**Background**

We sell a hand pump and fuel bottle for white gas to hikers and small groups. They now need a stove burner to go with them: a folding unit with its own pot stand, fed by a fuel line from the bottle, which lies beside it. It is used on rough ground in rain and wind, and is often packed wet. We expect to sell 50,000 a year.

**Goals**

- Give at least 2.3 kW at the pump's working pressure of 1 bar, without the flame striking back.
- Carry pots 120 to 230 mm across, up to 3.6 kg full, and 1.5 times that weight without lasting bend. The pot supports reach out to a circle of at least 150 mm and stay where they are set.
- Start from cold on bottle fuel alone, with at least 4 ml held for preheating.
- Let the user clear a blocked jet without dismantling, and scour residue out of the fuel line in the field.

**Constraints**

- Folded, burner and stand fit in 150 x 105 x 100 mm. The flexible part of the fuel line is not counted.
- Mass is at most 300 g without bottle and pump.
- The pump meets the line at least 200 mm from the burner's centre.
- The pump takes a smooth spigot of 6.35 ± 0.05 mm, 12 to 18 mm long, and seals it with its own O-ring. A retaining groove lies 28 mm behind the face that the fitting meets. The pump has the only valve.
- The line holds a proof pressure of 4 bar, which must not push it out of the pump.
- Works cost is at most 20 euros.

We are a metalware firm with a toolroom, lathes, mills, presses, wire and tube benders, saws, and welding, brazing and assembly benches. Regular suppliers do castings, extrusions, mouldings, cold-headed parts, springs, plating, hoses and standard fasteners.

**Design reasoning**

### What the brief comes down to

- **Heat.** White gas gives about 44 kJ/g, so 0.06 g/s yields 2.6 kW.
- **Pot.** 3.6 kg is 35.3 N, taken as 36 N, or 12 N on each of three supports. The overload is 18 N each.
- **Pressure.** 4 bar on a 6.35 mm spigot pushes with 0.4 MPa x 31.7 mm² = 13 N.
- **Heat on parts.** I allow 600 °C at the burner cap and 300 °C where the fuel boils. No ordinary rubber can seal there.

### Choices that shape the stove

| Question | Chosen | Rejected, and why |
|---|---|---|
| Stand | three wire legs that swing round the burner | Rigid three-arm stand: on a 150 mm circle it is 1.5 x 75 = 112 mm wide, and the box allows 105 |
| Boiling the fuel | a bent tube looped through the flame | Passages in a cast head: a cable cannot scour their corners |
| Flame ports | stack of pressed rings | Drilled cap: the same 360 mm² needs about 460 holes of 1 mm, too dear for the cost aim |
| Clearing the jet | captive needle, thrown by shaking | Loose pricker: easily lost, and hard to aim at a 0.4 mm hole |

### One tube as the spine

A brass mixer tube, 16 mm across and 60.8 mm long, carries everything. The jet stands inside it, level with a 10 mm air hole drilled right across. Gas and air rise through an 8 mm throat (50 mm²) and leave by four 5 mm ports (79 mm²) under the cap.

Four wavy and three flat rings sit between bowl and cap. The wavy ones leave 4 x 0.8 x π x 36 = 360 mm² of channels. These are at most 0.8 mm high, too narrow for a petrol flame to pass back.

One M5 screw clamps cap, rings and bowl. The cap stays 1 mm clear of the tube, so the screw takes up tolerances and can be tightened again after a burn. It must only be snug: 0.25 Nm gives 0.25 / (0.2 x 0.005) = 250 N. Full M5 torque would dish the cap until the tube stops it.

### Three legs on one tube

Each leg is one 3.2 mm wire with two eyes round the tube. The eyes stack in two groups, above and below the air hole. The spokes therefore fall, run level or rise, while all pot arms and feet keep the same heights. The top leg stays beside the fuel line; the others swing out to 120° spacing.

Each upright drops between two ribs on the bowl's wall, or for the bottom leg between a rib and a welded pin, the leg stop. It must spring out 1.05 mm to pass a rib, and at least 0.5 mm of that remains after the play of the eyes. A flat on the tube keys the bowl against this push.

The arms rise outward by 5°, so a small pot centres itself. A large pot rests 78 mm from the axis, and the feet stand further out, at 87.5 mm.

The weak section is the single wire just above the knee weld: 12 N x 50.5 mm / 3.22 mm³ = 188 MPa. At 1.5 times the load it is 282 MPa. The weld anneals the wire there, and 304 would then yield at about 205 MPa and take a set. A 3.6 mm wire would bring the stress to 198 MPa, but three such eyes fill 10.8 of the 11.2 mm between air hole and fuel inlet. The tube would have to grow, and the legs would gain over 20 g. I keep 3.2 mm and make the legs of XM-19, a nitrogen-strengthened stainless wire that costs more but yields at about 380 MPa even when annealed. One leg reaches that at 18 x 380 / 282 = 24 N, and at 1.5 times the load a pot brings that on its foot when 1.5 x 87.5 x (24 / 54 - 1/3) = 15 mm off centre. This stays open: the single wire between waist and knee must be doubled, or the thicker wire taken with a longer tube. Before release the welded knee has to be tested at 1.5 times the load, also with the pot off-centre.

### Fuel from pump to flame

The generator is a 3.2 mm stainless tube with a 2.2 mm bore. It rises through a slot in the bowl, arches beside the cap and returns to a brass elbow in the mixer tube. Both its ends are silver-brazed. The jet seals metal to metal on the elbow.

A 1.2 mm cable lies loose in the line. It stops at the elbow, because the inlet hole there is off centre. Its other tip stands 1.8 mm out of the spigot, enough for small pliers.

At rest the 0.35 mm needle ends 1.15 mm below the orifice. Shaken, it moves 3.4 mm and stands 1.4 mm out of the jet.

For a cold start, liquid fuel runs from the jet down into a cup under the tube. The cup's stud also clamps the elbow, so one hand-tight thread frees the fuel line.

A braided hose keeps the bottle away from the flame. Its brass end tube turns in an aluminium block. A wire catch on the block reaches 28 mm past it, into the pump's groove.

### Materials and processes at 50,000 a year

| Pieces | Material | Process | What it asks of the shape |
|---|---|---|---|
| Mixer tube, elbow | brass C360 | turn, drill, mill | stock drills, openings reached from outside |
| Jet, hose nipple, end tube | brass C360 | turn | chamfered ends, thread relief on the jet |
| Bowl, cap, priming cup | stainless 304 | blank, draw, trim; pierce bowl and cap | one thickness, generous radii, open walls |
| Flat and wavy rings | stainless 304 | blank; corrugate the wavy ones | shallow waves, tabs well wider than the sheet |
| Legs | stainless XM-19 wire, half hard | bend, TIG weld, passivate | straights between bends |
| Catch arm | stainless 304 wire, half hard | bend, pinch its tip after fitting | straight pivot |
| Generator | stainless 304 tube | cut, bend, braze | bends of 2.5 diameters or more |
| Cup stud | stainless 304 | cold head, roll thread, stud weld | neck between thread and weld |
| Leg stop | stainless 304 | turn, stud weld | plain wall under it, with no rib |
| Needle weight | brass C260 | turn from square rod, crimp | ductile nose |
| Needle wire | stainless 304 | cut and head | a head that the crimp can hold |
| Ferrules | brass C260 | deep draw, pierce, swage | round bottom corner |
| Connector block | aluminium 6063-T6 | saw from extrusion, drill, ream | pivot groove in the section |

Bought: M5 x 10 pan-head screw, M2.5 washer, cleaning cable, and 4 x 7.5 mm FKM hose under brass braid, rated at 20 bar.

### Order of assembly

1. Braze the generator into elbow and nipple. Crimp the needle, drop it in and tighten the jet, holding the elbow by its flats.
2. Swage the hose on the nipple and test for leaks.
3. Put the end tube through the block, fit catch arm and washer, and pinch the arm's tip.
4. Weld the leg stop to the bowl and the stud to the cup. Stack bowl, rings and cap on the mixer tube and do the screw up snug.
5. Nest the welded legs and feed the line, hose first, through the top leg's foot.
6. Swage the hose's free end to the end tube.
7. Lower the burner through the eyes onto the elbow and screw in the cup.
8. Push in the cable, then test for leaks and flame.

### Check against the brief

| Target | Verdict |
|---|---|
| 2.3 kW at 1 bar | 2.6 kW by calculation; to be tested |
| No strike-back | channels at most 0.8 mm high; to be tested |
| 36 N pot | 188 against 380 MPa with a centred pot; to be tested, also off-centre, where one leg may take up to 24 N |
| 1.5 times that load | 282 against 380 MPa with a centred pot; a pot more than 15 mm off centre exceeds this, so the knee must be strengthened and the weld tested |
| Pots 120 to 230 mm | met; the smallest clears the generator by 5 mm |
| Supports reach 150 mm | met, 2 x 78 = 156 mm where a large pot rests, 172 mm at the tips |
| Legs stay set | at least 0.5 mm of catch; to be tested |
| 4 ml for preheating | met only when level, 4.8 ml brim-full; tilted by more than about 3° it holds under 4 ml, so rough ground needs a deeper cup |
| Jet and line cleaning | needle and cable reach; effect to be tested |
| Folded box | met within 150 x 105 x 100 mm: 129 x 95 x 86 mm, or about 129 x 102 x 95 mm with the line's connector; the curled hose lies partly outside |
| 300 g | met, about 270 g with the cleaning cable |
| Pump 200 mm away | met, about 250 mm with the hose straight |
| Pump fit | met, 6.35 mm spigot, to be toleranced ± 0.05 mm; 14 mm long with its tapered nose, which leaves 14 - 2.5 = 11.5 mm at full diameter, to be tried in the pump's O-ring; catch 28 mm behind the face |
| 4 bar proof | generator wall at 0.4 x 1.1 / 0.5 = 0.9 MPa; joints and catch to be tested |
| 20 euros | not costed; pressed rings, one-wire legs and an extruded block serve it, but the sum must be done before release |
| Rough ground, wind | not shown: the tipping slope is to be worked out and the flame tried in wind, as the model has no windscreen |
| Rain, packed wet | stainless and brass suit it, and three holes drain the bowl; the bare aluminium block turns on brass and should be anodised, then checked for seizing |

One more weak spot: a leg can be forced past a rib. Beyond its place the bottom leg would meet the generator, which I estimate bends from about 6 N, and a bent generator can crack and feed petrol to the flame. The leg stop, a 3 mm pin on the bowl's wall, therefore takes the place of the rib there and halts the upright after 0.4 mm. It stands out 4 mm, enough to catch an upright still sprung out by the rib before it. A deeper rib would save the piece, but make the bowl harder to draw. Before release a hard push on the leg must show that the pin's weld and the bowl's key hold. It must also show that the top leg, which takes up the push, stays between its ribs: the generator runs through that leg's foot with under 2 mm to spare, and could be bent as the leg passes a rib.

design.py (build123d, millimetres) builds the pieces and their assembly, and ends with product, the parts list, where each made piece names the folder of its shop programs.

FILE: design.py
"""Liquid-fuel backpacking stove, folded for packing. Heights count from the underside of the bowl."""
from math import atan, cos, radians, sin, sqrt, tan

from build123d import *


# Mixer tube
TUBE_D, TUBE_FOOT, TUBE_CHAMFER = 16, -44, 0.4
AIR_D, AIR_Z, AIR_ANGLE = 10, -16.5, -48
THROAT_D, THROAT_TOP = 8, 8
SPIGOT_D, SPIGOT_FLAT = 13, 5.5  # its flat keys the bowl against the legs' push
PORT_D, PORT_Z, PORTS = 5, 5, 4
JET_ROOM_D, ELBOW_BORE_D, ELBOW_TOP = 9, 11, -23.5
FOOT_THREAD, FOOT_PITCH, FOOT_THREAD_L = 12, 1, 8.5  # M12 x 1, hand-tight; the elbow leaves room for five turns
SLOT_W, INLET_Z, INLET_ANGLE = 3.6, -34.3, 15  # the generator's way in
SCREW_D, SCREW_PITCH, SCREW_L, SCREW_HEAD_D, SCREW_HEAD_H = 5, 0.8, 10, 9.5, 3.7
DRILL_POINT, COUNTERSINK = 118, 0.2

# Bowl: a pair of ribs, for the bottom leg a rib and the leg stop, catches each upright; the ribs are deeper than the play of the eyes
SHEET = 0.6
BOWL_D, BOWL_H, BOWL_CORNER, BOWL_CORNER_Z = 76.5, 15.5, 9, 6.5
BOWL_FLAT_D, SEAT_ID, SEAT_OD, SEAT_Z, SEAT_BLEND = 19, 33, 46, 2.2, 4  # seat of the flame rings
LEGS, RIB_ANGLE, RIB_R, RIB_H, RIB_FOOT = 3, 5, 4, 1.2, 6.5
DRAIN_D, DRAIN_CIRCLE = 3, 55
BOWL_HOLE, BOWL_KEY, LOOP_SLOT_W = 13.2, 5.55, 4.4
STOP_D, STOP_L, STOP_CHAMFER, STOP_Z = 3, 4, 0.3, 13.8  # a pin that keeps the bottom leg off the generator
STOP_ANGLE = 360 / LEGS - RIB_ANGLE

# Flame rings and cap
RING_OD, RING_ID, RING_T = 44, 36, 0.4
WAVY_RINGS, WAVES, WAVE_H, WAVE_TOP, WAVE_BASE, WAVE_R = 4, 18, 0.8, 1.4, 5, 1.2
TABS, TAB_W, TAB_CIRCLE = 6, 3, 13.3  # they centre each ring on the spigot; never more than two fall wholly into its ports
RING_Z = SEAT_Z + SHEET
RING_PITCH = WAVE_H + 2 * RING_T
CAP_Z = RING_Z + WAVY_RINGS * RING_PITCH - RING_T
CAP_D, CAP_BASE_D, CAP_TOP_D, CAP_H, CAP_T, CAP_R, CAP_HOLE = 45, 36, 19, 10, 1, 3, 5.5
CAP_GAP = 1  # the screw, snug at 0.25 Nm, clamps rings and bowl and can take them up; the spigot only stops a forced cap
SPIGOT_TOP = CAP_Z + CAP_H - CAP_T - CAP_GAP

# Legs
WIRE, BEND_R = 3.2, 6
EYE_R, EYE_START, EYE_WRAP, EYE_TAIL, EYE_LEAD = 9.75, -70, 265, 4, 10
UPPER_EYE_Z, LOWER_EYE_Z, EYE_PITCH = -1.8, -23.6, 3.6
UPRIGHT_X, WAIST_Z, WAIST_STEP, WAIST_R = 40, -5.1, 0.6, 5  # stepped with the spoke's slope, so that the bend lies on its weld
ARM_Z, ARM_APEX, ARM_TIP_R = 24.5, (116, 0, 31.5), 6.5
BRACE_BEND, KNEE, SPOKE_KNEE = (36, 3.15, -4.5), (37, 1.5, -27.5), (38, -1.35, -28.5)
FOOT_X, FOOT_Z, FOOT_W, FOOT_R = 87.5, -63.5, 17.5, 6.5  # the elbow passes through the foot
FOLD = 13.5  # degrees from leg to leg, folded

# Jet, elbow and shaker needle
JET_AF, JET_H, JET_TIP_D, JET_CROWN, ORIFICE, ORIFICE_L = 7, 4.5, 2, 1.2, 0.4, 0.8
JET_THREAD, JET_PITCH, JET_THREAD_L, JET_RELIEF_D, JET_RELIEF_L = 5, 0.5, 6.5, 4.3, 1.1  # M5 x 0.5
CHAMBER_D, CHAMBER_DEPTH, GUIDE_ANGLE = 3, 12, 60
ELBOW_D, ELBOW_H, ELBOW_CHAMFER = 10.8, 14, 0.3
ELBOW_AF, ELBOW_FLAT_L = 9, 6  # a spanner holds it against the jet's torque
INLET_D, INLET_RISE = 1.4, 0.9  # off centre, so that the cleaning cable stops beside it
ELBOW_THREAD_L, ELBOW_CORE, ELBOW_CORE_L = 7.3, 4.5, 8.1
WEIGHT_AF, WEIGHT_L, NOSE_D, NOSE_L, NOSE_CHAMFER, TAIL_D, TAIL_L = 2, 9.5, 1.8, 2, 0.2, 1.5, 1
CRIMP_W, CRIMP_T = 2.1, 1.3  # the nose is pinched flat over the wire's head, so it cannot seal on the jet's cone
NEEDLE_D, NEEDLE_L, NEEDLE_HEAD_D, NEEDLE_HEAD_H, NEEDLE_HOLE, NEEDLE_GRIP = 0.35, 5, 0.6, 0.3, 0.65, 1.5

# Priming cup
CUP_D, CUP_H, CUP_R, CUP_FLARE = 38, 7, 5, 10
STUD_H, STUD_CHAMFER, STUD_NECK_D, STUD_NECK_H = 6.9, 0.6, 9, 2.2
CUP_Z = ELBOW_TOP - ELBOW_H - STUD_H - SHEET

# Generator: its loop stands in a plane beside the cap
GEN_D, GEN_WALL, GEN_R = 3.2, 0.5, 8
SOCKET_D, SOCKET_L = 3.3, 2.5  # brazed sockets
LOOP_ANGLE, LOOP_OFFSET, LOOP_R, LOOP_Z, LOOP_ENTRY_Z, LOOP_EXIT_Z = 55, 27.5, 16, 5, -5, -2
RISER_RADIUS = 25  # a leg's wire passes between riser and inlet, so the finished line threads out of the foot
GEN_KNEE, GEN_END = (49, 1.5, -43), (76.5, -1.5, -47)

# Hose and its fittings
HOSE_D, HOSE_ID = 7.5, 4
HOSE_LEAD, HOSE_BEND, HOSE_RUN = 31, (119, -69, -51), 24
BRAID_ROWS, BRAID_PITCH, BRAID_DEPTH, BRAID_SLANT = 12, 2, 0.3, 0.7
FERRULE_D, FERRULE_L, FERRULE_T, FERRULE_R, BELL_L, BELL_RISE = 8.4, 11.5, 0.5, 1.25, 1.2, 0.25
COLLAR_D, COLLAR_L, COLLAR_CHAMFER = 6, 1.2, 0.4
STEM_D, STEM_L, BARB_D, BARBS, BARB_L = 4.6, 10.5, 5, 3, 2.5  # the hose's wall is squeezed by a fifth, on the barbs by a third
LOCK_W, LOCK_D, HOSE_START = 0.8, 5.4, 1.5  # the ferrule's lip is swaged into a groove behind a ridge of the stem
FUEL_BORE, FUNNEL_D, FUNNEL_ANGLE = 2.2, 3.6, 60  # the funnel leads the cleaning cable in
END_D, END_L, END_NOSE_D, END_NOSE_L = 6.35, 14, 3.4, 2.5  # 1/4 inch spigot for the pump's O-ring
JOURNAL_D, RUNNING_FIT, END_PLAY = 6, 0.05, 0.3  # the block swivels between a flange and the locked ferrule
FLANGE_D, FLANGE_L = 7, 1.5
CABLE_D, CABLE_OUT, CABLE_SAG = 1.2, 1.8, 0.4  # loose in the bore, it lies near the wall

# Connector block and catch arm
BLOCK_L, BLOCK_W, BLOCK_H, BLOCK_R = 16, 13, 16, 0.5
BLOCK_AT, BLOCK_YAW, BLOCK_PITCH, BLOCK_ROLL = (10, -53.5, -26), -33, 9.5, -19
RECESS_D = 7.2  # for the end tube's flange
PIVOT_X, PIVOT_Y, GROOVE_D, GROOVE_NECK, GROOVE_MOUTH = -4.6, -5, 2.7, 2, 3.2
CATCH_D, CATCH_R, CATCH_DROP, CATCH_SWING = 2.5, 3, 10.6, 95
CATCH_REACH = 39.5  # past the end tube and behind the pump's head
HOOK_ANGLE, HOOK_KNEE, HOOK_APEX, HOOK_R, HOOK_W, HOOK_TIP = 12, 11.5, 27, 7, 21.5, 5.5
PINCH_T, PINCH_W, PINCH_L = 1.3, 3.8, 3
WASHER_D, WASHER_ID, WASHER_T = 6, 2.7, 0.5

LEAN, STAND = 11.55, 46.86

POSE = Pos(Z=STAND) * Rot(Z=-FOLD) * Rot(Y=-LEAN) * Rot(Z=FOLD)
GEN_WAY = (Vector(GEN_END) - Vector(GEN_KNEE)).normalized()
NIPPLE = Plane(Vector(GEN_END) - GEN_WAY * (SOCKET_L - COLLAR_L), z_dir=GEN_WAY).location
BLOCK = Pos(BLOCK_AT) * Rot(Z=BLOCK_YAW) * Rot(Y=BLOCK_PITCH) * Rot(X=BLOCK_ROLL)
END_TUBE = BLOCK * Pos(X=END_PLAY) * Rot(Y=90)
PIVOT = BLOCK * Pos(PIVOT_X, PIVOT_Y)
UP = (Align.CENTER, Align.CENTER, Align.MIN)


def point_depth(d, angle=DRILL_POINT):
    return d / 2 / tan(radians(angle / 2))


def polar(radius, angle, z=0):
    return Vector(radius * cos(radians(angle)), radius * sin(radians(angle)), z)


def toward(start, end, distance):
    return Vector(start) + (Vector(end) - Vector(start)).normalized() * distance


def bent(start, corners, end):
    """A line from start to end, bent at each (point, radius)."""
    return FilletPolyline(start, *(point for point, _ in corners), end, radius=[radius for _, radius in corners])


def swept(path, d, bore=0):
    """Round wire or tube along a path."""
    with BuildPart() as stock:
        with BuildSketch(Plane(path @ 0, z_dir=path % 0)):
            Circle(d / 2)
            if bore:
                Circle(bore / 2, mode=Mode.SUBTRACT)
        sweep(path=path)
    return stock.part


def turned(*corners):
    """A round piece from its half section of (radius, z) corners."""
    with BuildPart() as piece:
        with BuildSketch(Plane.XZ):
            Polygon(*corners, align=None)
        revolve()
    return piece.part


def pressed(corners, radius, thickness):
    """A round pressing of even thickness about a middle line of (radius, z) corners."""
    with BuildPart() as shell:
        with BuildSketch(Plane.XZ):
            with BuildLine():
                FilletPolyline(*corners, radius=radius)
            trace(line_width=thickness)
        revolve()
    return shell.part


def make_mixer_tube():
    thread_top = TUBE_FOOT + FOOT_THREAD_L
    with BuildPart() as tube:
        add(turned(
            (FOOT_THREAD / 2, TUBE_FOOT + COUNTERSINK), (FOOT_THREAD / 2 + COUNTERSINK, TUBE_FOOT),
            (TUBE_D / 2 - TUBE_CHAMFER, TUBE_FOOT), (TUBE_D / 2, TUBE_FOOT + TUBE_CHAMFER),
            (TUBE_D / 2, 0), (SPIGOT_D / 2, 0), (SPIGOT_D / 2, SPIGOT_TOP - TUBE_CHAMFER), (SPIGOT_D / 2 - TUBE_CHAMFER, SPIGOT_TOP),
            (SCREW_D / 2 + COUNTERSINK, SPIGOT_TOP), (SCREW_D / 2, SPIGOT_TOP - COUNTERSINK),
            (SCREW_D / 2, THROAT_TOP + point_depth(THROAT_D - SCREW_D)), (THROAT_D / 2, THROAT_TOP),
            (THROAT_D / 2, AIR_Z + point_depth(JET_ROOM_D - THROAT_D)), (JET_ROOM_D / 2, AIR_Z), (JET_ROOM_D / 2, ELBOW_TOP),
            (ELBOW_BORE_D / 2, ELBOW_TOP), (ELBOW_BORE_D / 2, thread_top), (FOOT_THREAD / 2, thread_top)))
        with Locations(Pos(Z=AIR_Z) * Rot(Z=AIR_ANGLE) * Rot(Y=90)):
            Hole(AIR_D / 2)
        with Locations([Pos(Z=PORT_Z) * Rot(Z=360 / PORTS * i) * Rot(Y=90) for i in range(PORTS // 2)]):
            Hole(PORT_D / 2)
        with BuildSketch(Plane.YZ):
            SlotCenterPoint((0, TUBE_FOOT), (0, INLET_Z), SLOT_W)
        extrude(amount=TUBE_D, mode=Mode.SUBTRACT)
        with Locations((SPIGOT_FLAT + TUBE_D / 2, 0)):
            Box(TUBE_D, TUBE_D, SPIGOT_TOP, align=UP, mode=Mode.SUBTRACT)
    return tube.part


def bowl_form(inset, rim=BOWL_H):
    """The bowl filled solid to its outside (inset 0) or to its inside (inset SHEET)."""
    wall, rib_r = BOWL_D / 2 - inset, RIB_R - inset
    with BuildPart() as rib:
        with BuildSketch(Plane.XZ):
            with BuildLine():
                Polyline((0, RIB_FOOT + inset), (0, rim), (rib_r, rim), (rib_r, RIB_FOOT + RIB_R))
                CenterArc((0, RIB_FOOT + RIB_R), rib_r, -90, 90)
            make_face()
        revolve()
    with BuildPart() as form:
        with BuildSketch(Plane.XZ):
            with BuildLine():
                bent((0, inset), [((BOWL_FLAT_D / 2, inset), SEAT_BLEND - inset), ((SEAT_ID / 2, SEAT_Z + inset), SEAT_BLEND + inset),
                                  ((SEAT_OD / 2, SEAT_Z + inset), SEAT_BLEND - inset),
                                  ((wall, BOWL_CORNER_Z + inset * 0.75), BOWL_CORNER - inset)], (wall, rim))
                Polyline((wall, rim), (0, rim), (0, inset))
            make_face()
        revolve()
        for side, legs in ((-1, (0, 2)), (1, (0, 1, 2))):  # the leg stop takes the place of the rib beyond the bottom leg
            with Locations([Rot(Z=360 / LEGS * leg + side * RIB_ANGLE) * Pos(X=BOWL_D / 2 + RIB_H - RIB_R) for leg in legs]):
                add(rib.part.rotate(Axis.Z, 180))
    return form.part


def make_bowl():
    with BuildPart() as bowl:
        add(bowl_form(0))
        add(bowl_form(SHEET), mode=Mode.SUBTRACT)
        with BuildSketch():
            Circle(BOWL_HOLE / 2)
            split(bisect_by=Plane.YZ.rotated((0, 0, INLET_ANGLE)).offset(BOWL_KEY), keep=Keep.BOTTOM)
            with PolarLocations(DRAIN_CIRCLE / 2, LEGS):
                Circle(DRAIN_D / 2)
            with Locations(polar(LOOP_OFFSET, LOOP_ANGLE)):
                SlotCenterToCenter(2 * LOOP_R, LOOP_SLOT_W, rotation=LOOP_ANGLE + 90)
        extrude(amount=BOWL_H, mode=Mode.SUBTRACT)
    return bowl.part


def make_leg_stop():
    """Its flat end is welded on the bowl's wall."""
    return turned((0, 0), (STOP_D / 2, 0), (STOP_D / 2, STOP_L - STOP_CHAMFER), (STOP_D / 2 - STOP_CHAMFER, STOP_L), (0, STOP_L))


def ring_outline():
    with BuildSketch() as outline:
        Circle(RING_OD / 2)
        Circle(RING_ID / 2, mode=Mode.SUBTRACT)
        with PolarLocations(TAB_CIRCLE / 2, TABS):
            Rectangle((RING_ID - TAB_CIRCLE) / 2, TAB_W, align=(Align.MIN, Align.CENTER))
    return outline.face()


def make_flat_ring():
    with BuildPart() as ring:
        extrude(ring_outline(), amount=RING_T)
    return ring.part


def wave_form(lift, margin):
    """All that lies under a ring of radial waves whose valleys are at z = lift. Every third wave runs on along a tab."""
    end = RING_OD / 2 + margin
    with BuildPart() as form:
        with Locations((0, 0, lift - WAVE_H)):
            Cylinder(end + WAVE_BASE, WAVE_H, align=UP)
        for count, start in ((WAVES, RING_ID / 2 - margin), (TABS, TAB_CIRCLE / 2 - margin)):
            with BuildSketch([Plane.YZ.rotated((0, 0, 360 / count * i)).offset(start) for i in range(count)]):
                with BuildLine():
                    spread = lift * tan(atan(2 * WAVE_H / (WAVE_BASE - WAVE_TOP)) / 2)
                    base, top, half = WAVE_BASE / 2 + spread, WAVE_TOP / 2 + spread, WAVE_BASE / 2 + 0.4
                    bent((-half, lift), [((-base, lift), WAVE_R - lift), ((-top, lift + WAVE_H), WAVE_R + lift - RING_T),
                                         ((top, lift + WAVE_H), WAVE_R + lift - RING_T), ((base, lift), WAVE_R - lift)], (half, lift))
                    Polyline((half, lift), (half, lift - WAVE_H), (-half, lift - WAVE_H), (-half, lift))
                make_face()
            extrude(amount=end - start)
    return form.part


def make_wavy_ring():
    with BuildPart() as ring:
        extrude(ring_outline(), amount=RING_PITCH)
        add(wave_form(RING_T, 1), mode=Mode.INTERSECT)
        add(wave_form(0, 1), mode=Mode.SUBTRACT)
    return ring.part


def cap_line(start=CAP_HOLE / 2, end=CAP_D / 2):
    low, high = CAP_T / 2, CAP_H - CAP_T / 2
    return [(start, high), (CAP_TOP_D / 2, high), (CAP_BASE_D / 2, low), (end, low)]


def make_cap():
    return pressed(cap_line(), CAP_R, CAP_T)


def make_screw():
    with BuildPart() as screw:
        with BuildSketch(Plane.XZ):
            with BuildLine():
                Polyline((0, SCREW_HEAD_H), (0, -SCREW_L), (SCREW_D / 2, -SCREW_L), (SCREW_D / 2, 0),
                         (SCREW_HEAD_D / 2, 0), (SCREW_HEAD_D / 2, SCREW_HEAD_H / 2))
                TangentArc((0, SCREW_HEAD_H), (SCREW_HEAD_D / 2, SCREW_HEAD_H / 2), tangent=(1, 0))
            make_face()
        revolve()
        fillet(screw.edges().filter_by(GeomType.CIRCLE).group_by(SortBy.LENGTH)[-1], 0.6)
        with BuildSketch(Plane.XZ, Plane.YZ):  # cross recess
            Polygon((-2.5, SCREW_HEAD_H), (-0.7, 0.9), (0.7, 0.9), (2.5, SCREW_HEAD_H), align=None)
        extrude(amount=0.5, both=True, mode=Mode.SUBTRACT)
    return screw.part


def leg_path(level):
    """One wire: eye, spoke, upright, pot arm, brace, shin, foot, spoke and eye. The eyes are stacked: level 0 falls, 1 is level, 2 rises."""
    with BuildLine() as path:
        upper, lower = (ThreePointArc([polar(EYE_R, EYE_START - EYE_WRAP * part, z - level * EYE_PITCH) for part in (1, 0.5, 0)])
                        for z in (UPPER_EYE_Z, LOWER_EYE_Z))
        for eye in (upper, lower):
            Line(eye @ 0 - (eye % 0) * EYE_TAIL, eye @ 0)
        bent(upper @ 1, [(upper @ 1 + (upper % 1) * EYE_LEAD, BEND_R), ((UPRIGHT_X, 0, WAIST_Z + level * WAIST_STEP), WAIST_R),
                         ((UPRIGHT_X, 0, ARM_Z), BEND_R), (ARM_APEX, ARM_TIP_R), (BRACE_BEND, BEND_R), (KNEE, BEND_R),
                         ((FOOT_X, FOOT_W / 2, FOOT_Z), FOOT_R), ((FOOT_X, -FOOT_W / 2, FOOT_Z), FOOT_R),
                         (SPOKE_KNEE, BEND_R), (lower @ 1 + (lower % 1) * EYE_LEAD, BEND_R)], lower @ 1)
    return path.wire()


def make_leg(level):
    """The wire lies side by side with itself at waist and knee, and is welded there."""
    # The two weld beads, 4.5 across, are not drawn
    return swept(leg_path(level), WIRE)


def make_jet():
    corner, cone, lead = JET_AF / sqrt(3), JET_H - ORIFICE_L, (JET_THREAD - JET_RELIEF_D) / 2
    with BuildPart() as jet:
        add(turned(
            (CHAMBER_D / 2, -JET_THREAD_L), (JET_RELIEF_D / 2, -JET_THREAD_L), (JET_THREAD / 2, lead - JET_THREAD_L),
            (JET_THREAD / 2, -JET_RELIEF_L), (JET_RELIEF_D / 2, -JET_RELIEF_L), (JET_RELIEF_D / 2, 0), (corner, 0),
            (corner, JET_H - JET_CROWN), (JET_TIP_D / 2, JET_H), (ORIFICE / 2, JET_H), (ORIFICE / 2, cone),
            (CHAMBER_D / 2, cone - point_depth(CHAMBER_D - ORIFICE, GUIDE_ANGLE))))
        with BuildSketch():
            RegularPolygon(JET_AF / 2, 6, major_radius=False)
        extrude(amount=JET_H + JET_THREAD_L, both=True, mode=Mode.INTERSECT)
    return jet.part


def make_elbow():
    floor = ELBOW_D / 2 - SOCKET_L
    with BuildPart() as elbow:
        add(turned(
            (0, -ELBOW_H), (ELBOW_D / 2, -ELBOW_H), (ELBOW_D / 2, 0), (JET_THREAD / 2 + COUNTERSINK, 0), (JET_THREAD / 2, -COUNTERSINK),
            (JET_THREAD / 2, -ELBOW_THREAD_L), (ELBOW_CORE / 2, -ELBOW_THREAD_L), (ELBOW_CORE / 2, -ELBOW_CORE_L),
            (CHAMBER_D / 2, -ELBOW_CORE_L - point_depth(ELBOW_CORE - CHAMBER_D)), (CHAMBER_D / 2, -CHAMBER_DEPTH),
            (0, -CHAMBER_DEPTH - point_depth(CHAMBER_D))))
        chamfer(elbow.edges().filter_by(GeomType.CIRCLE).group_by(SortBy.RADIUS)[-1], ELBOW_CHAMFER)
        with GridLocations(0, ELBOW_AF + ELBOW_D, 1, 2):
            Box(ELBOW_D, ELBOW_D, 2 * ELBOW_FLAT_L, mode=Mode.SUBTRACT)
        with Locations(Pos(Z=INLET_Z - ELBOW_TOP) * Rot(Y=90)):
            add(turned((0, floor - point_depth(SOCKET_D)), (SOCKET_D / 2, floor), (SOCKET_D / 2, ELBOW_D), (0, ELBOW_D)), mode=Mode.SUBTRACT)
            with Locations((-INLET_RISE, 0)):
                Cylinder(INLET_D / 2, ELBOW_D, align=UP, mode=Mode.SUBTRACT)
    return elbow.part

def make_needle_weight(crimped=True):
    """Its corners guide it in the chamber, and the vapour passes along its flats."""
    width, thickness, hole = (CRIMP_W, CRIMP_T, NEEDLE_D) if crimped else (NOSE_D, WEIGHT_AF, NEEDLE_HOLE)
    top, corner, nose = WEIGHT_L + NOSE_L, WEIGHT_AF / sqrt(2), width / 2
    with BuildPart() as weight:
        Box(WEIGHT_AF, WEIGHT_AF, WEIGHT_L, align=UP)
        with Locations((0, 0, WEIGHT_L)):
            Box(CHAMBER_D, thickness, NOSE_L, align=UP)
        add(turned((0, 0), (TAIL_D / 2, 0), (corner, TAIL_L), (corner, WEIGHT_L), (nose, WEIGHT_L), (nose, top - NOSE_CHAMFER),
                   (nose - NOSE_CHAMFER, top), (0, top)), mode=Mode.INTERSECT)
        with Locations((0, 0, top - NEEDLE_GRIP)):
            Cylinder(hole / 2, NEEDLE_GRIP, align=UP, mode=Mode.SUBTRACT)
            add(turned((0, -point_depth(NEEDLE_HOLE)), (NEEDLE_HOLE / 2, 0), (NEEDLE_HOLE / 2, NEEDLE_HEAD_H), (0, NEEDLE_HEAD_H)),
                mode=Mode.SUBTRACT)
    return weight.part


def make_needle_wire():
    with BuildPart() as wire:
        Cylinder(NEEDLE_D / 2, NEEDLE_L, align=UP)
        Cylinder(NEEDLE_HEAD_D / 2, NEEDLE_HEAD_H, align=UP)
    return wire.part


def cup_line(start, rim):
    corner = (CUP_D - SHEET) / 2 - CUP_H * tan(radians(CUP_FLARE))
    return [(start, SHEET / 2), (corner, SHEET / 2), (corner + rim * tan(radians(CUP_FLARE)), rim)]


def make_cup():
    with BuildPart() as cup:
        add(pressed(cup_line(0, CUP_H + 1), CUP_R, SHEET))
        split(bisect_by=Plane.XY.offset(CUP_H), keep=Keep.BOTTOM)
    return cup.part

def make_stud():
    """Its neck is welded on the cup's unpierced floor, and keeps the thread off the weld."""
    neck, body = STUD_NECK_D / 2, FOOT_THREAD / 2
    return turned((0, 0), (neck, 0), (neck, STUD_NECK_H), (body, STUD_NECK_H), (body, STUD_H - STUD_CHAMFER), (body - STUD_CHAMFER, STUD_H),
                  (0, STUD_H))


def generator_path():
    """From the nipple, through the top leg's foot, up through the bowl, over the flame and down to the elbow."""
    def loop(along, z):
        return polar(LOOP_OFFSET, LOOP_ANGLE, z) + polar(along, LOOP_ANGLE - 90)

    with BuildLine() as path:
        arch = ThreePointArc(loop(-LOOP_R, LOOP_Z), loop(0, LOOP_Z + LOOP_R), loop(LOOP_R, LOOP_Z))
        bent(GEN_END, [(GEN_KNEE, GEN_R), (loop(-LOOP_R, LOOP_ENTRY_Z), GEN_R)], arch @ 0)
        bent(arch @ 1, [(loop(LOOP_R, LOOP_EXIT_Z), GEN_R), (polar(RISER_RADIUS, INLET_ANGLE, INLET_Z), GEN_R)],
             polar(ELBOW_D / 2 - SOCKET_L, INLET_ANGLE, INLET_Z))
    return path.wire()


def make_generator():
    return swept(generator_path(), GEN_D, GEN_D - 2 * GEN_WALL)


def barbed_stem():
    """The (radius, z) corners of a hose stem, from the ridge that locks the ferrule to its tip."""
    rise = (BARB_D - STEM_D) / 2
    corners = [(LOCK_D / 2, LOCK_W), (LOCK_D / 2, HOSE_START), (STEM_D / 2, HOSE_START)]
    for i in range(BARBS, 0, -1):
        corners += [(STEM_D / 2, STEM_L - i * BARB_L - rise), (BARB_D / 2, STEM_L - i * BARB_L)]
    return corners + [(STEM_D / 2 - rise, STEM_L)]


def fitting(*corners):
    """A turned piece that ends in a hose stem: groove, ridge, barbs and funnel follow the given corners, from z = 0."""
    return turned(*corners, (STEM_D / 2, 0), (STEM_D / 2, LOCK_W), *barbed_stem(),
                  (FUNNEL_D / 2, STEM_L), (FUEL_BORE / 2, STEM_L - point_depth(FUNNEL_D - FUEL_BORE, FUNNEL_ANGLE)))


def make_nipple():
    floor = SOCKET_L - COLLAR_L
    return fitting((FUEL_BORE / 2, floor + point_depth(SOCKET_D - FUEL_BORE)), (SOCKET_D / 2, floor), (SOCKET_D / 2, -COLLAR_L),
                   (COLLAR_D / 2 - COLLAR_CHAMFER, -COLLAR_L), (COLLAR_D / 2, COLLAR_CHAMFER - COLLAR_L), (COLLAR_D / 2, 0))


END_SHOULDER = -BLOCK_L - END_PLAY
END_TIP = END_SHOULDER - END_L


def make_end_tube():
    journal = (JOURNAL_D - RUNNING_FIT) / 2
    return fitting((FUEL_BORE / 2, END_TIP), (END_NOSE_D / 2, END_TIP), (END_D / 2, END_TIP + END_NOSE_L), (END_D / 2, END_SHOULDER),
                   (FLANGE_D / 2, END_SHOULDER), (FLANGE_D / 2, END_SHOULDER + FLANGE_L), (journal, END_SHOULDER + FLANGE_L), (journal, 0))


def ferrule_line(d, length, hole):
    wall = (d - FERRULE_T) / 2
    return [(hole / 2, FERRULE_T / 2), (wall, FERRULE_T / 2), (wall, length)]


def make_ferrule():
    """Swaged, but for a bell at its mouth."""
    line = ferrule_line(FERRULE_D, FERRULE_L - BELL_L, STEM_D)
    return pressed([*line, (line[-1][0] + BELL_RISE, FERRULE_L)], FERRULE_R, FERRULE_T)


def on(place, z):
    return (place * Pos(Z=z)).position


def hose_curve():
    """The free length, from one ferrule's mouth to the other's."""
    with BuildLine() as curve:
        Bezier(on(NIPPLE, FERRULE_L), on(NIPPLE, FERRULE_L + HOSE_LEAD), HOSE_BEND, on(END_TUBE, FERRULE_L + HOSE_RUN), on(END_TUBE, FERRULE_L))
    return curve.edge()


def make_hose():
    """Under the ferrules the braid is pressed smooth."""
    # Liner and woven wire are one body, with a herringbone of ridges
    curve = hose_curve()
    steps = 2 * round(curve.length / BRAID_PITCH)
    zigzags = []
    for i in range(steps + 1):
        heading = curve % (i / steps)
        across = Plane(curve @ (i / steps), x_dir=heading.cross(Axis.Z.direction), z_dir=heading)
        radius, slant = HOSE_D / 2 - BRAID_DEPTH * (1 - i % 2), BRAID_SLANT * min(i, steps - i, 2) / 2
        zigzags.append(Wire.make_polygon(
            [across.from_local_coords(polar(radius, 360 / BRAID_ROWS * row, slant * (-1) ** row)) for row in range(BRAID_ROWS)]))
    with BuildPart() as hose:
        add(Solid.make_loft(zigzags, ruled=True), clean=False)
        add(swept(curve, HOSE_ID), mode=Mode.SUBTRACT, clean=False)
        end = turned((HOSE_ID / 2, HOSE_START), (HOSE_D / 2, HOSE_START), (HOSE_D / 2, FERRULE_L), (HOSE_ID / 2, FERRULE_L))
        add([NIPPLE * end, END_TUBE * end], clean=False)
    return hose.part


def block_section():
    """The extruded section, with the open groove that the catch arm turns in."""
    side, neck = -BLOCK_W / 2 - PIVOT_Y, -sqrt(GROOVE_D**2 - GROOVE_NECK**2) / 2
    with BuildSketch() as section:
        with Locations((-BLOCK_L / 2, 0)):
            RectangleRounded(BLOCK_L, BLOCK_W, BLOCK_R)
        with Locations((PIVOT_X, PIVOT_Y)):
            Circle(GROOVE_D / 2, mode=Mode.SUBTRACT)
            Polygon((-GROOVE_MOUTH / 2, side), (GROOVE_MOUTH / 2, side), (GROOVE_NECK / 2, neck), (-GROOVE_NECK / 2, neck),
                    align=None, mode=Mode.SUBTRACT)
    return section.face()


def make_block():
    with BuildPart() as block:
        extrude(block_section(), amount=BLOCK_H / 2, both=True)
        with Locations(Pos(X=-BLOCK_L) * Rot(Y=-90)):
            CounterBoreHole(JOURNAL_D / 2, RECESS_D / 2, FLANGE_L)
    return block.part


PINCH_Z = BLOCK_H / 2 + WASHER_T + 0.1


def catch_path(top):
    def hook(across, z):
        return polar(across, HOOK_ANGLE, z) + Vector(CATCH_REACH, 0, 0)

    with BuildLine() as path:
        bent((0, 0, top), [((0, 0, -CATCH_DROP), CATCH_R), (hook(0, -CATCH_DROP), CATCH_R), (hook(0, HOOK_KNEE), HOOK_R),
                           (hook(HOOK_W, HOOK_APEX), HOOK_R)], hook(HOOK_W, HOOK_TIP))
    return path.wire()


def make_catch_arm():
    with BuildPart() as arm:
        add(swept(catch_path(PINCH_Z), CATCH_D))
        with Locations((0, 0, PINCH_Z)):
            Box(PINCH_W, PINCH_T, PINCH_L, align=UP)
    return arm.part


def make_washer():
    with BuildPart() as washer:
        Cylinder(WASHER_D / 2, WASHER_T, align=UP)
        Hole(WASHER_ID / 2)
    return washer.part


if __name__ == "__main__":
    wavy_ring, flat_ring, ferrule = make_wavy_ring(), make_flat_ring(), make_ferrule()
    elbow = POSE * Pos(Z=ELBOW_TOP) * Rot(Z=INLET_ANGLE)
    needle = elbow * Pos(Z=-CHAMBER_DEPTH - point_depth(CHAMBER_D - TAIL_D))
    assembly = Compound(children=[
        POSE * Rot(Z=INLET_ANGLE) * make_mixer_tube(),  # Mixer tube
        POSE * make_bowl(),  # Bowl
        POSE * Rot(Z=STOP_ANGLE) * Pos(BOWL_D / 2, 0, STOP_Z) * Rot(Y=90) * make_leg_stop(),  # Leg stop
        *[POSE * Pos(Z=RING_Z + i * RING_PITCH) * wavy_ring for i in range(WAVY_RINGS)],  # Wavy ring
        *[POSE * Pos(Z=RING_Z + i * RING_PITCH - RING_T) * flat_ring for i in range(1, WAVY_RINGS)],  # Flat ring
        POSE * Pos(Z=CAP_Z) * make_cap(),  # Burner cap
        POSE * Pos(Z=CAP_Z + CAP_H) * make_screw(),  # Burner screw
        POSE * make_leg(0),  # Falling leg
        POSE * Rot(Z=-FOLD) * make_leg(1),  # Level leg
        POSE * Rot(Z=-2 * FOLD) * make_leg(2),  # Rising leg
        elbow * make_elbow(),  # Elbow
        elbow * make_jet(),  # Jet
        needle * make_needle_weight(),  # Needle weight
        needle * Pos(Z=WEIGHT_L + NOSE_L - NEEDLE_GRIP) * make_needle_wire(),  # Needle wire
        POSE * Pos(Z=CUP_Z) * make_cup(),  # Priming cup
        POSE * Pos(Z=CUP_Z + SHEET) * make_stud(),  # Cup stud
        POSE * make_generator(),  # Generator
        POSE * NIPPLE * make_nipple(),  # Hose nipple
        *[POSE * place * ferrule for place in (NIPPLE, END_TUBE)],  # Ferrule
        POSE * make_hose(),  # Hose
        POSE * END_TUBE * make_end_tube(),  # End tube
        POSE * BLOCK * make_block(),  # Connector block
        POSE * PIVOT * Rot(Z=CATCH_SWING) * make_catch_arm(),  # Catch arm
        POSE * PIVOT * Pos(Z=BLOCK_H / 2) * make_washer(),  # Washer
    ])

    def at(point, place=Location()):
        return (POSE * place * Pos(point)).position

    def way(direction, place=Location()):
        return at(direction, place) - at((0, 0, 0), place)

    def sagged(point, heading):
        return point + heading.cross(Axis.Y.direction).normalized() * CABLE_SAG

    def made(folder, material, finish, **more):
        return {"folder": folder, "material": material, "finish": finish, **more}

    def thread(male, d, pitch, start, end):
        return {"male": male, "d": d, "pitch": pitch, "from": [0, 0, start], "to": [0, 0, end]}

    def put(copy, direction, travel):
        return {"put": [copy], "from": direction, "travel": travel}

    def hinge(name, parent, body, point, axis, **more):
        return {"name": name, "type": "hinge", "on": parent, "moves": body, "at": point, "axis": axis, **more}

    steel, brass = ("stainless steel 304", "stainless steel"), ("brass C360", "brass")
    up, down, centre = way((0, 0, 1)), way((0, 0, -1)), at((0, 0, 0))
    line, pivot, hose_root = way((1, 0, 0), BLOCK), way((0, 0, 1), BLOCK), at((0, 0, FERRULE_L / 2), NIPPLE)
    legs = ["Falling leg-1", "Level leg-1", "Rising leg-1"]
    generator = generator_path()
    middle_open, bottom_open = 360 / LEGS - FOLD, 2 * (360 / LEGS - FOLD)
    unhook, uncurl, straight, latch = {"swivel": 13.5, "catch": 2}, 45, 150, 78
    middle_end, bottom_end = bottom_open, bottom_open + 0.55  # pushed on, they meet the bottom leg and the leg stop
    needle_travel = (JET_H - ORIFICE_L - point_depth(CRIMP_W - ORIFICE, GUIDE_ANGLE) + CHAMBER_DEPTH + point_depth(CHAMBER_D - TAIL_D)
                     - WEIGHT_L - NOSE_L + NOSE_CHAMFER)
    unhooked = unhook | {"uncurl": uncurl}
    product = {
        "name": "Liquid-fuel backpacking stove",
        "yearly": 50000,
        "pieces": {
            "Mixer tube": made("mixer_tube", *brass, threads=[
                thread(False, FOOT_THREAD, FOOT_PITCH, TUBE_FOOT, TUBE_FOOT + FOOT_THREAD_L),
                thread(False, SCREW_D, SCREW_PITCH, SPIGOT_TOP, THROAT_TOP + point_depth(THROAT_D - SCREW_D))]),
            "Bowl": made("bowl", *steel, flexible=True),  # at a rib it is mostly the leg that springs, and the rim a little
            "Leg stop": made("leg_stop", *steel),
            "Wavy ring": made("wavy_ring", *steel),
            "Flat ring": made("flat_ring", *steel),
            "Burner cap": made("burner_cap", *steel),
            "Burner screw": {"bought": "ISO7045 M5x10", "material": "stainless steel 304", "finish": "stainless steel"},
            # Legs and catch arm are of wire drawn half hard
            **{f"{slope} leg": made(f"{slope.lower()}_leg", "stainless steel XM-19", "stainless steel") for slope in ("Falling", "Level", "Rising")},
            "Elbow": made("elbow", *brass, threads=[thread(False, JET_THREAD, JET_PITCH, 0, -ELBOW_THREAD_L)]),
            "Jet": made("jet", *brass, threads=[thread(True, JET_THREAD, JET_PITCH, -JET_RELIEF_L, -JET_THREAD_L)]),
            "Needle weight": made("needle_weight", "brass C260", "brass", set=True),
            "Needle wire": made("needle_wire", *steel),
            "Priming cup": made("priming_cup", *steel),
            "Cup stud": made("cup_stud", *steel, threads=[thread(True, FOOT_THREAD, FOOT_PITCH, STUD_H, STUD_NECK_H)]),
            "Generator": made("generator", "stainless steel 304", "bronze"),
            "Hose nipple": made("hose_nipple", *brass),
            "Ferrule": made("ferrule", "brass C260", "brass", set=True),
            "Hose": {"bought": "fuel hose 4 x 7.5, FKM under brass braid, 20 bar", "material": "rubber FKM", "finish": "brass",
                     "grams": 14, "flexible": True},
            "End tube": made("end_tube", "brass C360", "bronze"),
            "Connector block": made("connector_block", "aluminium 6063-T6", "aluminium"),
            "Catch arm": made("catch_arm", *steel, set=True),
            "Washer": {"bought": "ISO7089 M2.5", "material": "stainless steel 304", "finish": "stainless steel"},
        },
        "bodies": {
            "burner": ["Mixer tube-1"],
            "middle leg": ["Level leg-1"],
            "bottom leg": ["Rising leg-1"],
            "needle": ["Needle weight-1", "Needle wire-1"],
            "line": ["Hose-1", "Ferrule-2", "End tube-1"],
            "block": ["Connector block-1", "Washer-1"],
            "catch arm": ["Catch arm-1"],
        },
        "joins": [
            # Each leg is also TIG welded to itself, at waist and knee, on a gauge pin through both eyes
            *[["Generator-1", socket, "solder"] for socket in ("Elbow-1", "Hose nipple-1")],  # silver braze by torch, not soft solder
            *[[end, "Hose-1", "crimp"] for end in ("Ferrule-1", "Hose nipple-1", "Ferrule-2", "End tube-1")],
            ["Needle weight-1", "Needle wire-1", "crimp"],
            ["Cup stud-1", "Priming cup-1", "weld"],  # stud welded by capacitor discharge
            ["Leg stop-1", "Bowl-1", "weld"],  # likewise
        ],
        "joints": [
            # The hose bends every way and all along its length, and lies where it is put
            hinge("uncurl", "burner", "line", hose_root, up, flexes="Hose-1", range=[0, straight], after=unhook),
            hinge("swivel", "line", "block", at((0, 0, 0), BLOCK), line, after={"uncurl": uncurl, "catch": latch}, holds_by="hand"),
            # The arm swings freely from hose to hose; in use it is held by a groove of the pump
            hinge("catch", "block", "catch arm", at((0, 0, 0), PIVOT), pivot, range=[-69, 276],
                  after={"swivel": unhook["swivel"], "uncurl": uncurl}, holds_by="hand"),
            hinge("bottom leg", "burner", "bottom leg", centre, down, range=[0, bottom_end], after=unhooked, lifted=True,
                  holds_by=["Rising leg-1", "Bowl-1"]),
            hinge("middle leg", "burner", "middle leg", centre, down, range=[0, middle_end], after=unhooked | {"bottom leg": bottom_open},
                  lifted=True, holds_by=["Level leg-1", "Bowl-1"]),
            {"name": "shake", "type": "slide", "on": "burner", "moves": "needle", "at": centre, "axis": up, "range": [0, needle_travel]},
        ],
        "stops": [{"joint": "shake", "at": 0, "between": ["Needle weight-1", "Elbow-1"]},
                  {"joint": "shake", "at": needle_travel, "between": ["Needle weight-1", "Jet-1"]},
                  {"joint": "bottom leg", "at": bottom_end, "between": ["Rising leg-1", "Leg stop-1"]}],
        "bends": [["Bowl-1", "Level leg-1"], ["Bowl-1", "Rising leg-1"]],
        # The cleaning cable lies loose in the line; pushed home, it stops in the elbow's socket with its tip standing out of the end tube
        "cables": [{"d": CABLE_D, "finish": "stainless steel", "through": [
            *[["line", at((CABLE_SAG, 0, z), END_TUBE), line] for z in (END_TIP - CABLE_OUT, FERRULE_L)],
            *[["line", at(hose_curve() @ (i / 6)), way(-(hose_curve() % (i / 6)))] for i in range(5, 0, -1)],
            ["burner", at(sagged(on(NIPPLE, FERRULE_L), -GEN_WAY)), way(-GEN_WAY)],
            *[["burner", at(sagged(generator @ (i / 40), generator % (i / 40))), way(generator % (i / 40))] for i in range(41)]]}],
        "carries": [{"on": legs, "newtons": 36, "way": down}],  # a full pot, with the legs open
        "spec": {
            "grams": 270,
            "watts": 2600,
            "loads": [{"in": copy, "bar": 4} for copy in ("Generator-1", "Elbow-1", "Hose nipple-1", "End tube-1")],  # proof pressure
            "hot": {"Burner cap-1": 600, "Generator-1": 300},  # only at its loop: liquid fuel keeps the hose end cool
            # The pump works at 1 bar, at which the orifice passes 0.06 g/s of vapour
            # The valve is the pump's; the flow ends in the cone just under the orifice
            "flows": [{"of": "petrol", "bar": 1, "in": at((-CABLE_D / 2, 0, END_TIP + END_NOSE_L), END_TUBE),
                       "out": at((0, 0, ELBOW_TOP + JET_H - 2 * ORIFICE_L)), "bore": ORIFICE}],
        },
        "order": [
            {"group": "needle", "steps": [{"put": ["Needle weight-1"]}, put("Needle wire-1", up, 10)]},
            {"group": "generator", "steps": [
                {"put": ["Generator-1"]}, put("Elbow-1", way(-polar(1, INLET_ANGLE)), 10), put("Hose nipple-1", way(GEN_WAY), 10),
                put("@needle", up, 20), put("Jet-1", up, 20), put("Ferrule-1", way(GEN_WAY), 20), put("Hose-1", way(GEN_WAY), 20)]},
            {"group": "connector", "steps": [
                {"put": ["Connector block-1"]}, put("End tube-1", -line, 35), put("Catch arm-1", -pivot, 30), put("Washer-1", pivot, 10),
                put("Ferrule-2", line, 20)]},
            {"group": "bowl", "steps": [{"put": ["Bowl-1"]}, put("Leg stop-1", way(polar(1, STOP_ANGLE)), 15)]},
            {"group": "burner", "steps": [
                {"put": ["Mixer tube-1"]}, put("@bowl", up, 30),
                *[put(ring, up, 30) for i in range(1, WAVY_RINGS) for ring in (f"Wavy ring-{i}", f"Flat ring-{i}")],
                put(f"Wavy ring-{WAVY_RINGS}", up, 30), put("Burner cap-1", up, 30), put("Burner screw-1", up, 20)]},
            {"group": "cup", "steps": [{"put": ["Priming cup-1"]}, put("Cup stud-1", up, 15)]},
            {"put": ["Falling leg-1"]},
            put("Level leg-1", way((0, -1, 0)), 40),
            put("Rising leg-1", way((0, -1, 0)), 40),
            # The hose, already swaged on the generator, goes first through the top leg's foot
            {"put": ["@generator"], "path": [way(move) for move in ((0, 1.5, -6), (0, 0, -3), (-5, 0, -7), (0, 0, -80))]},
            # The connector is swaged on the hose's free end, held straight and clear of the stove, and only then hooked on
            {"put": ["@connector"], "turn": {"at": at((0, 0, 0), BLOCK), "axis": line, "angle": unhook["swivel"]},
             "from": way((0, -1, 0)), "travel": 60},
            put("@burner", up, 80),
            put("@cup", down, 20),
        ],
        "show": [
            {"move": unhook, "seconds": 0.6},
            {"move": {"uncurl": uncurl}, "seconds": 1},
            {"move": {"bottom leg": bottom_open}, "seconds": 1.6},
            {"move": {"middle leg": middle_open}, "seconds": 1},
            {"move": {"catch": latch}, "seconds": 0.8},
            {"move": {"shake": needle_travel}, "seconds": 0.3},
            {"move": {"shake": 0}, "seconds": 0.3},
        ],
    }
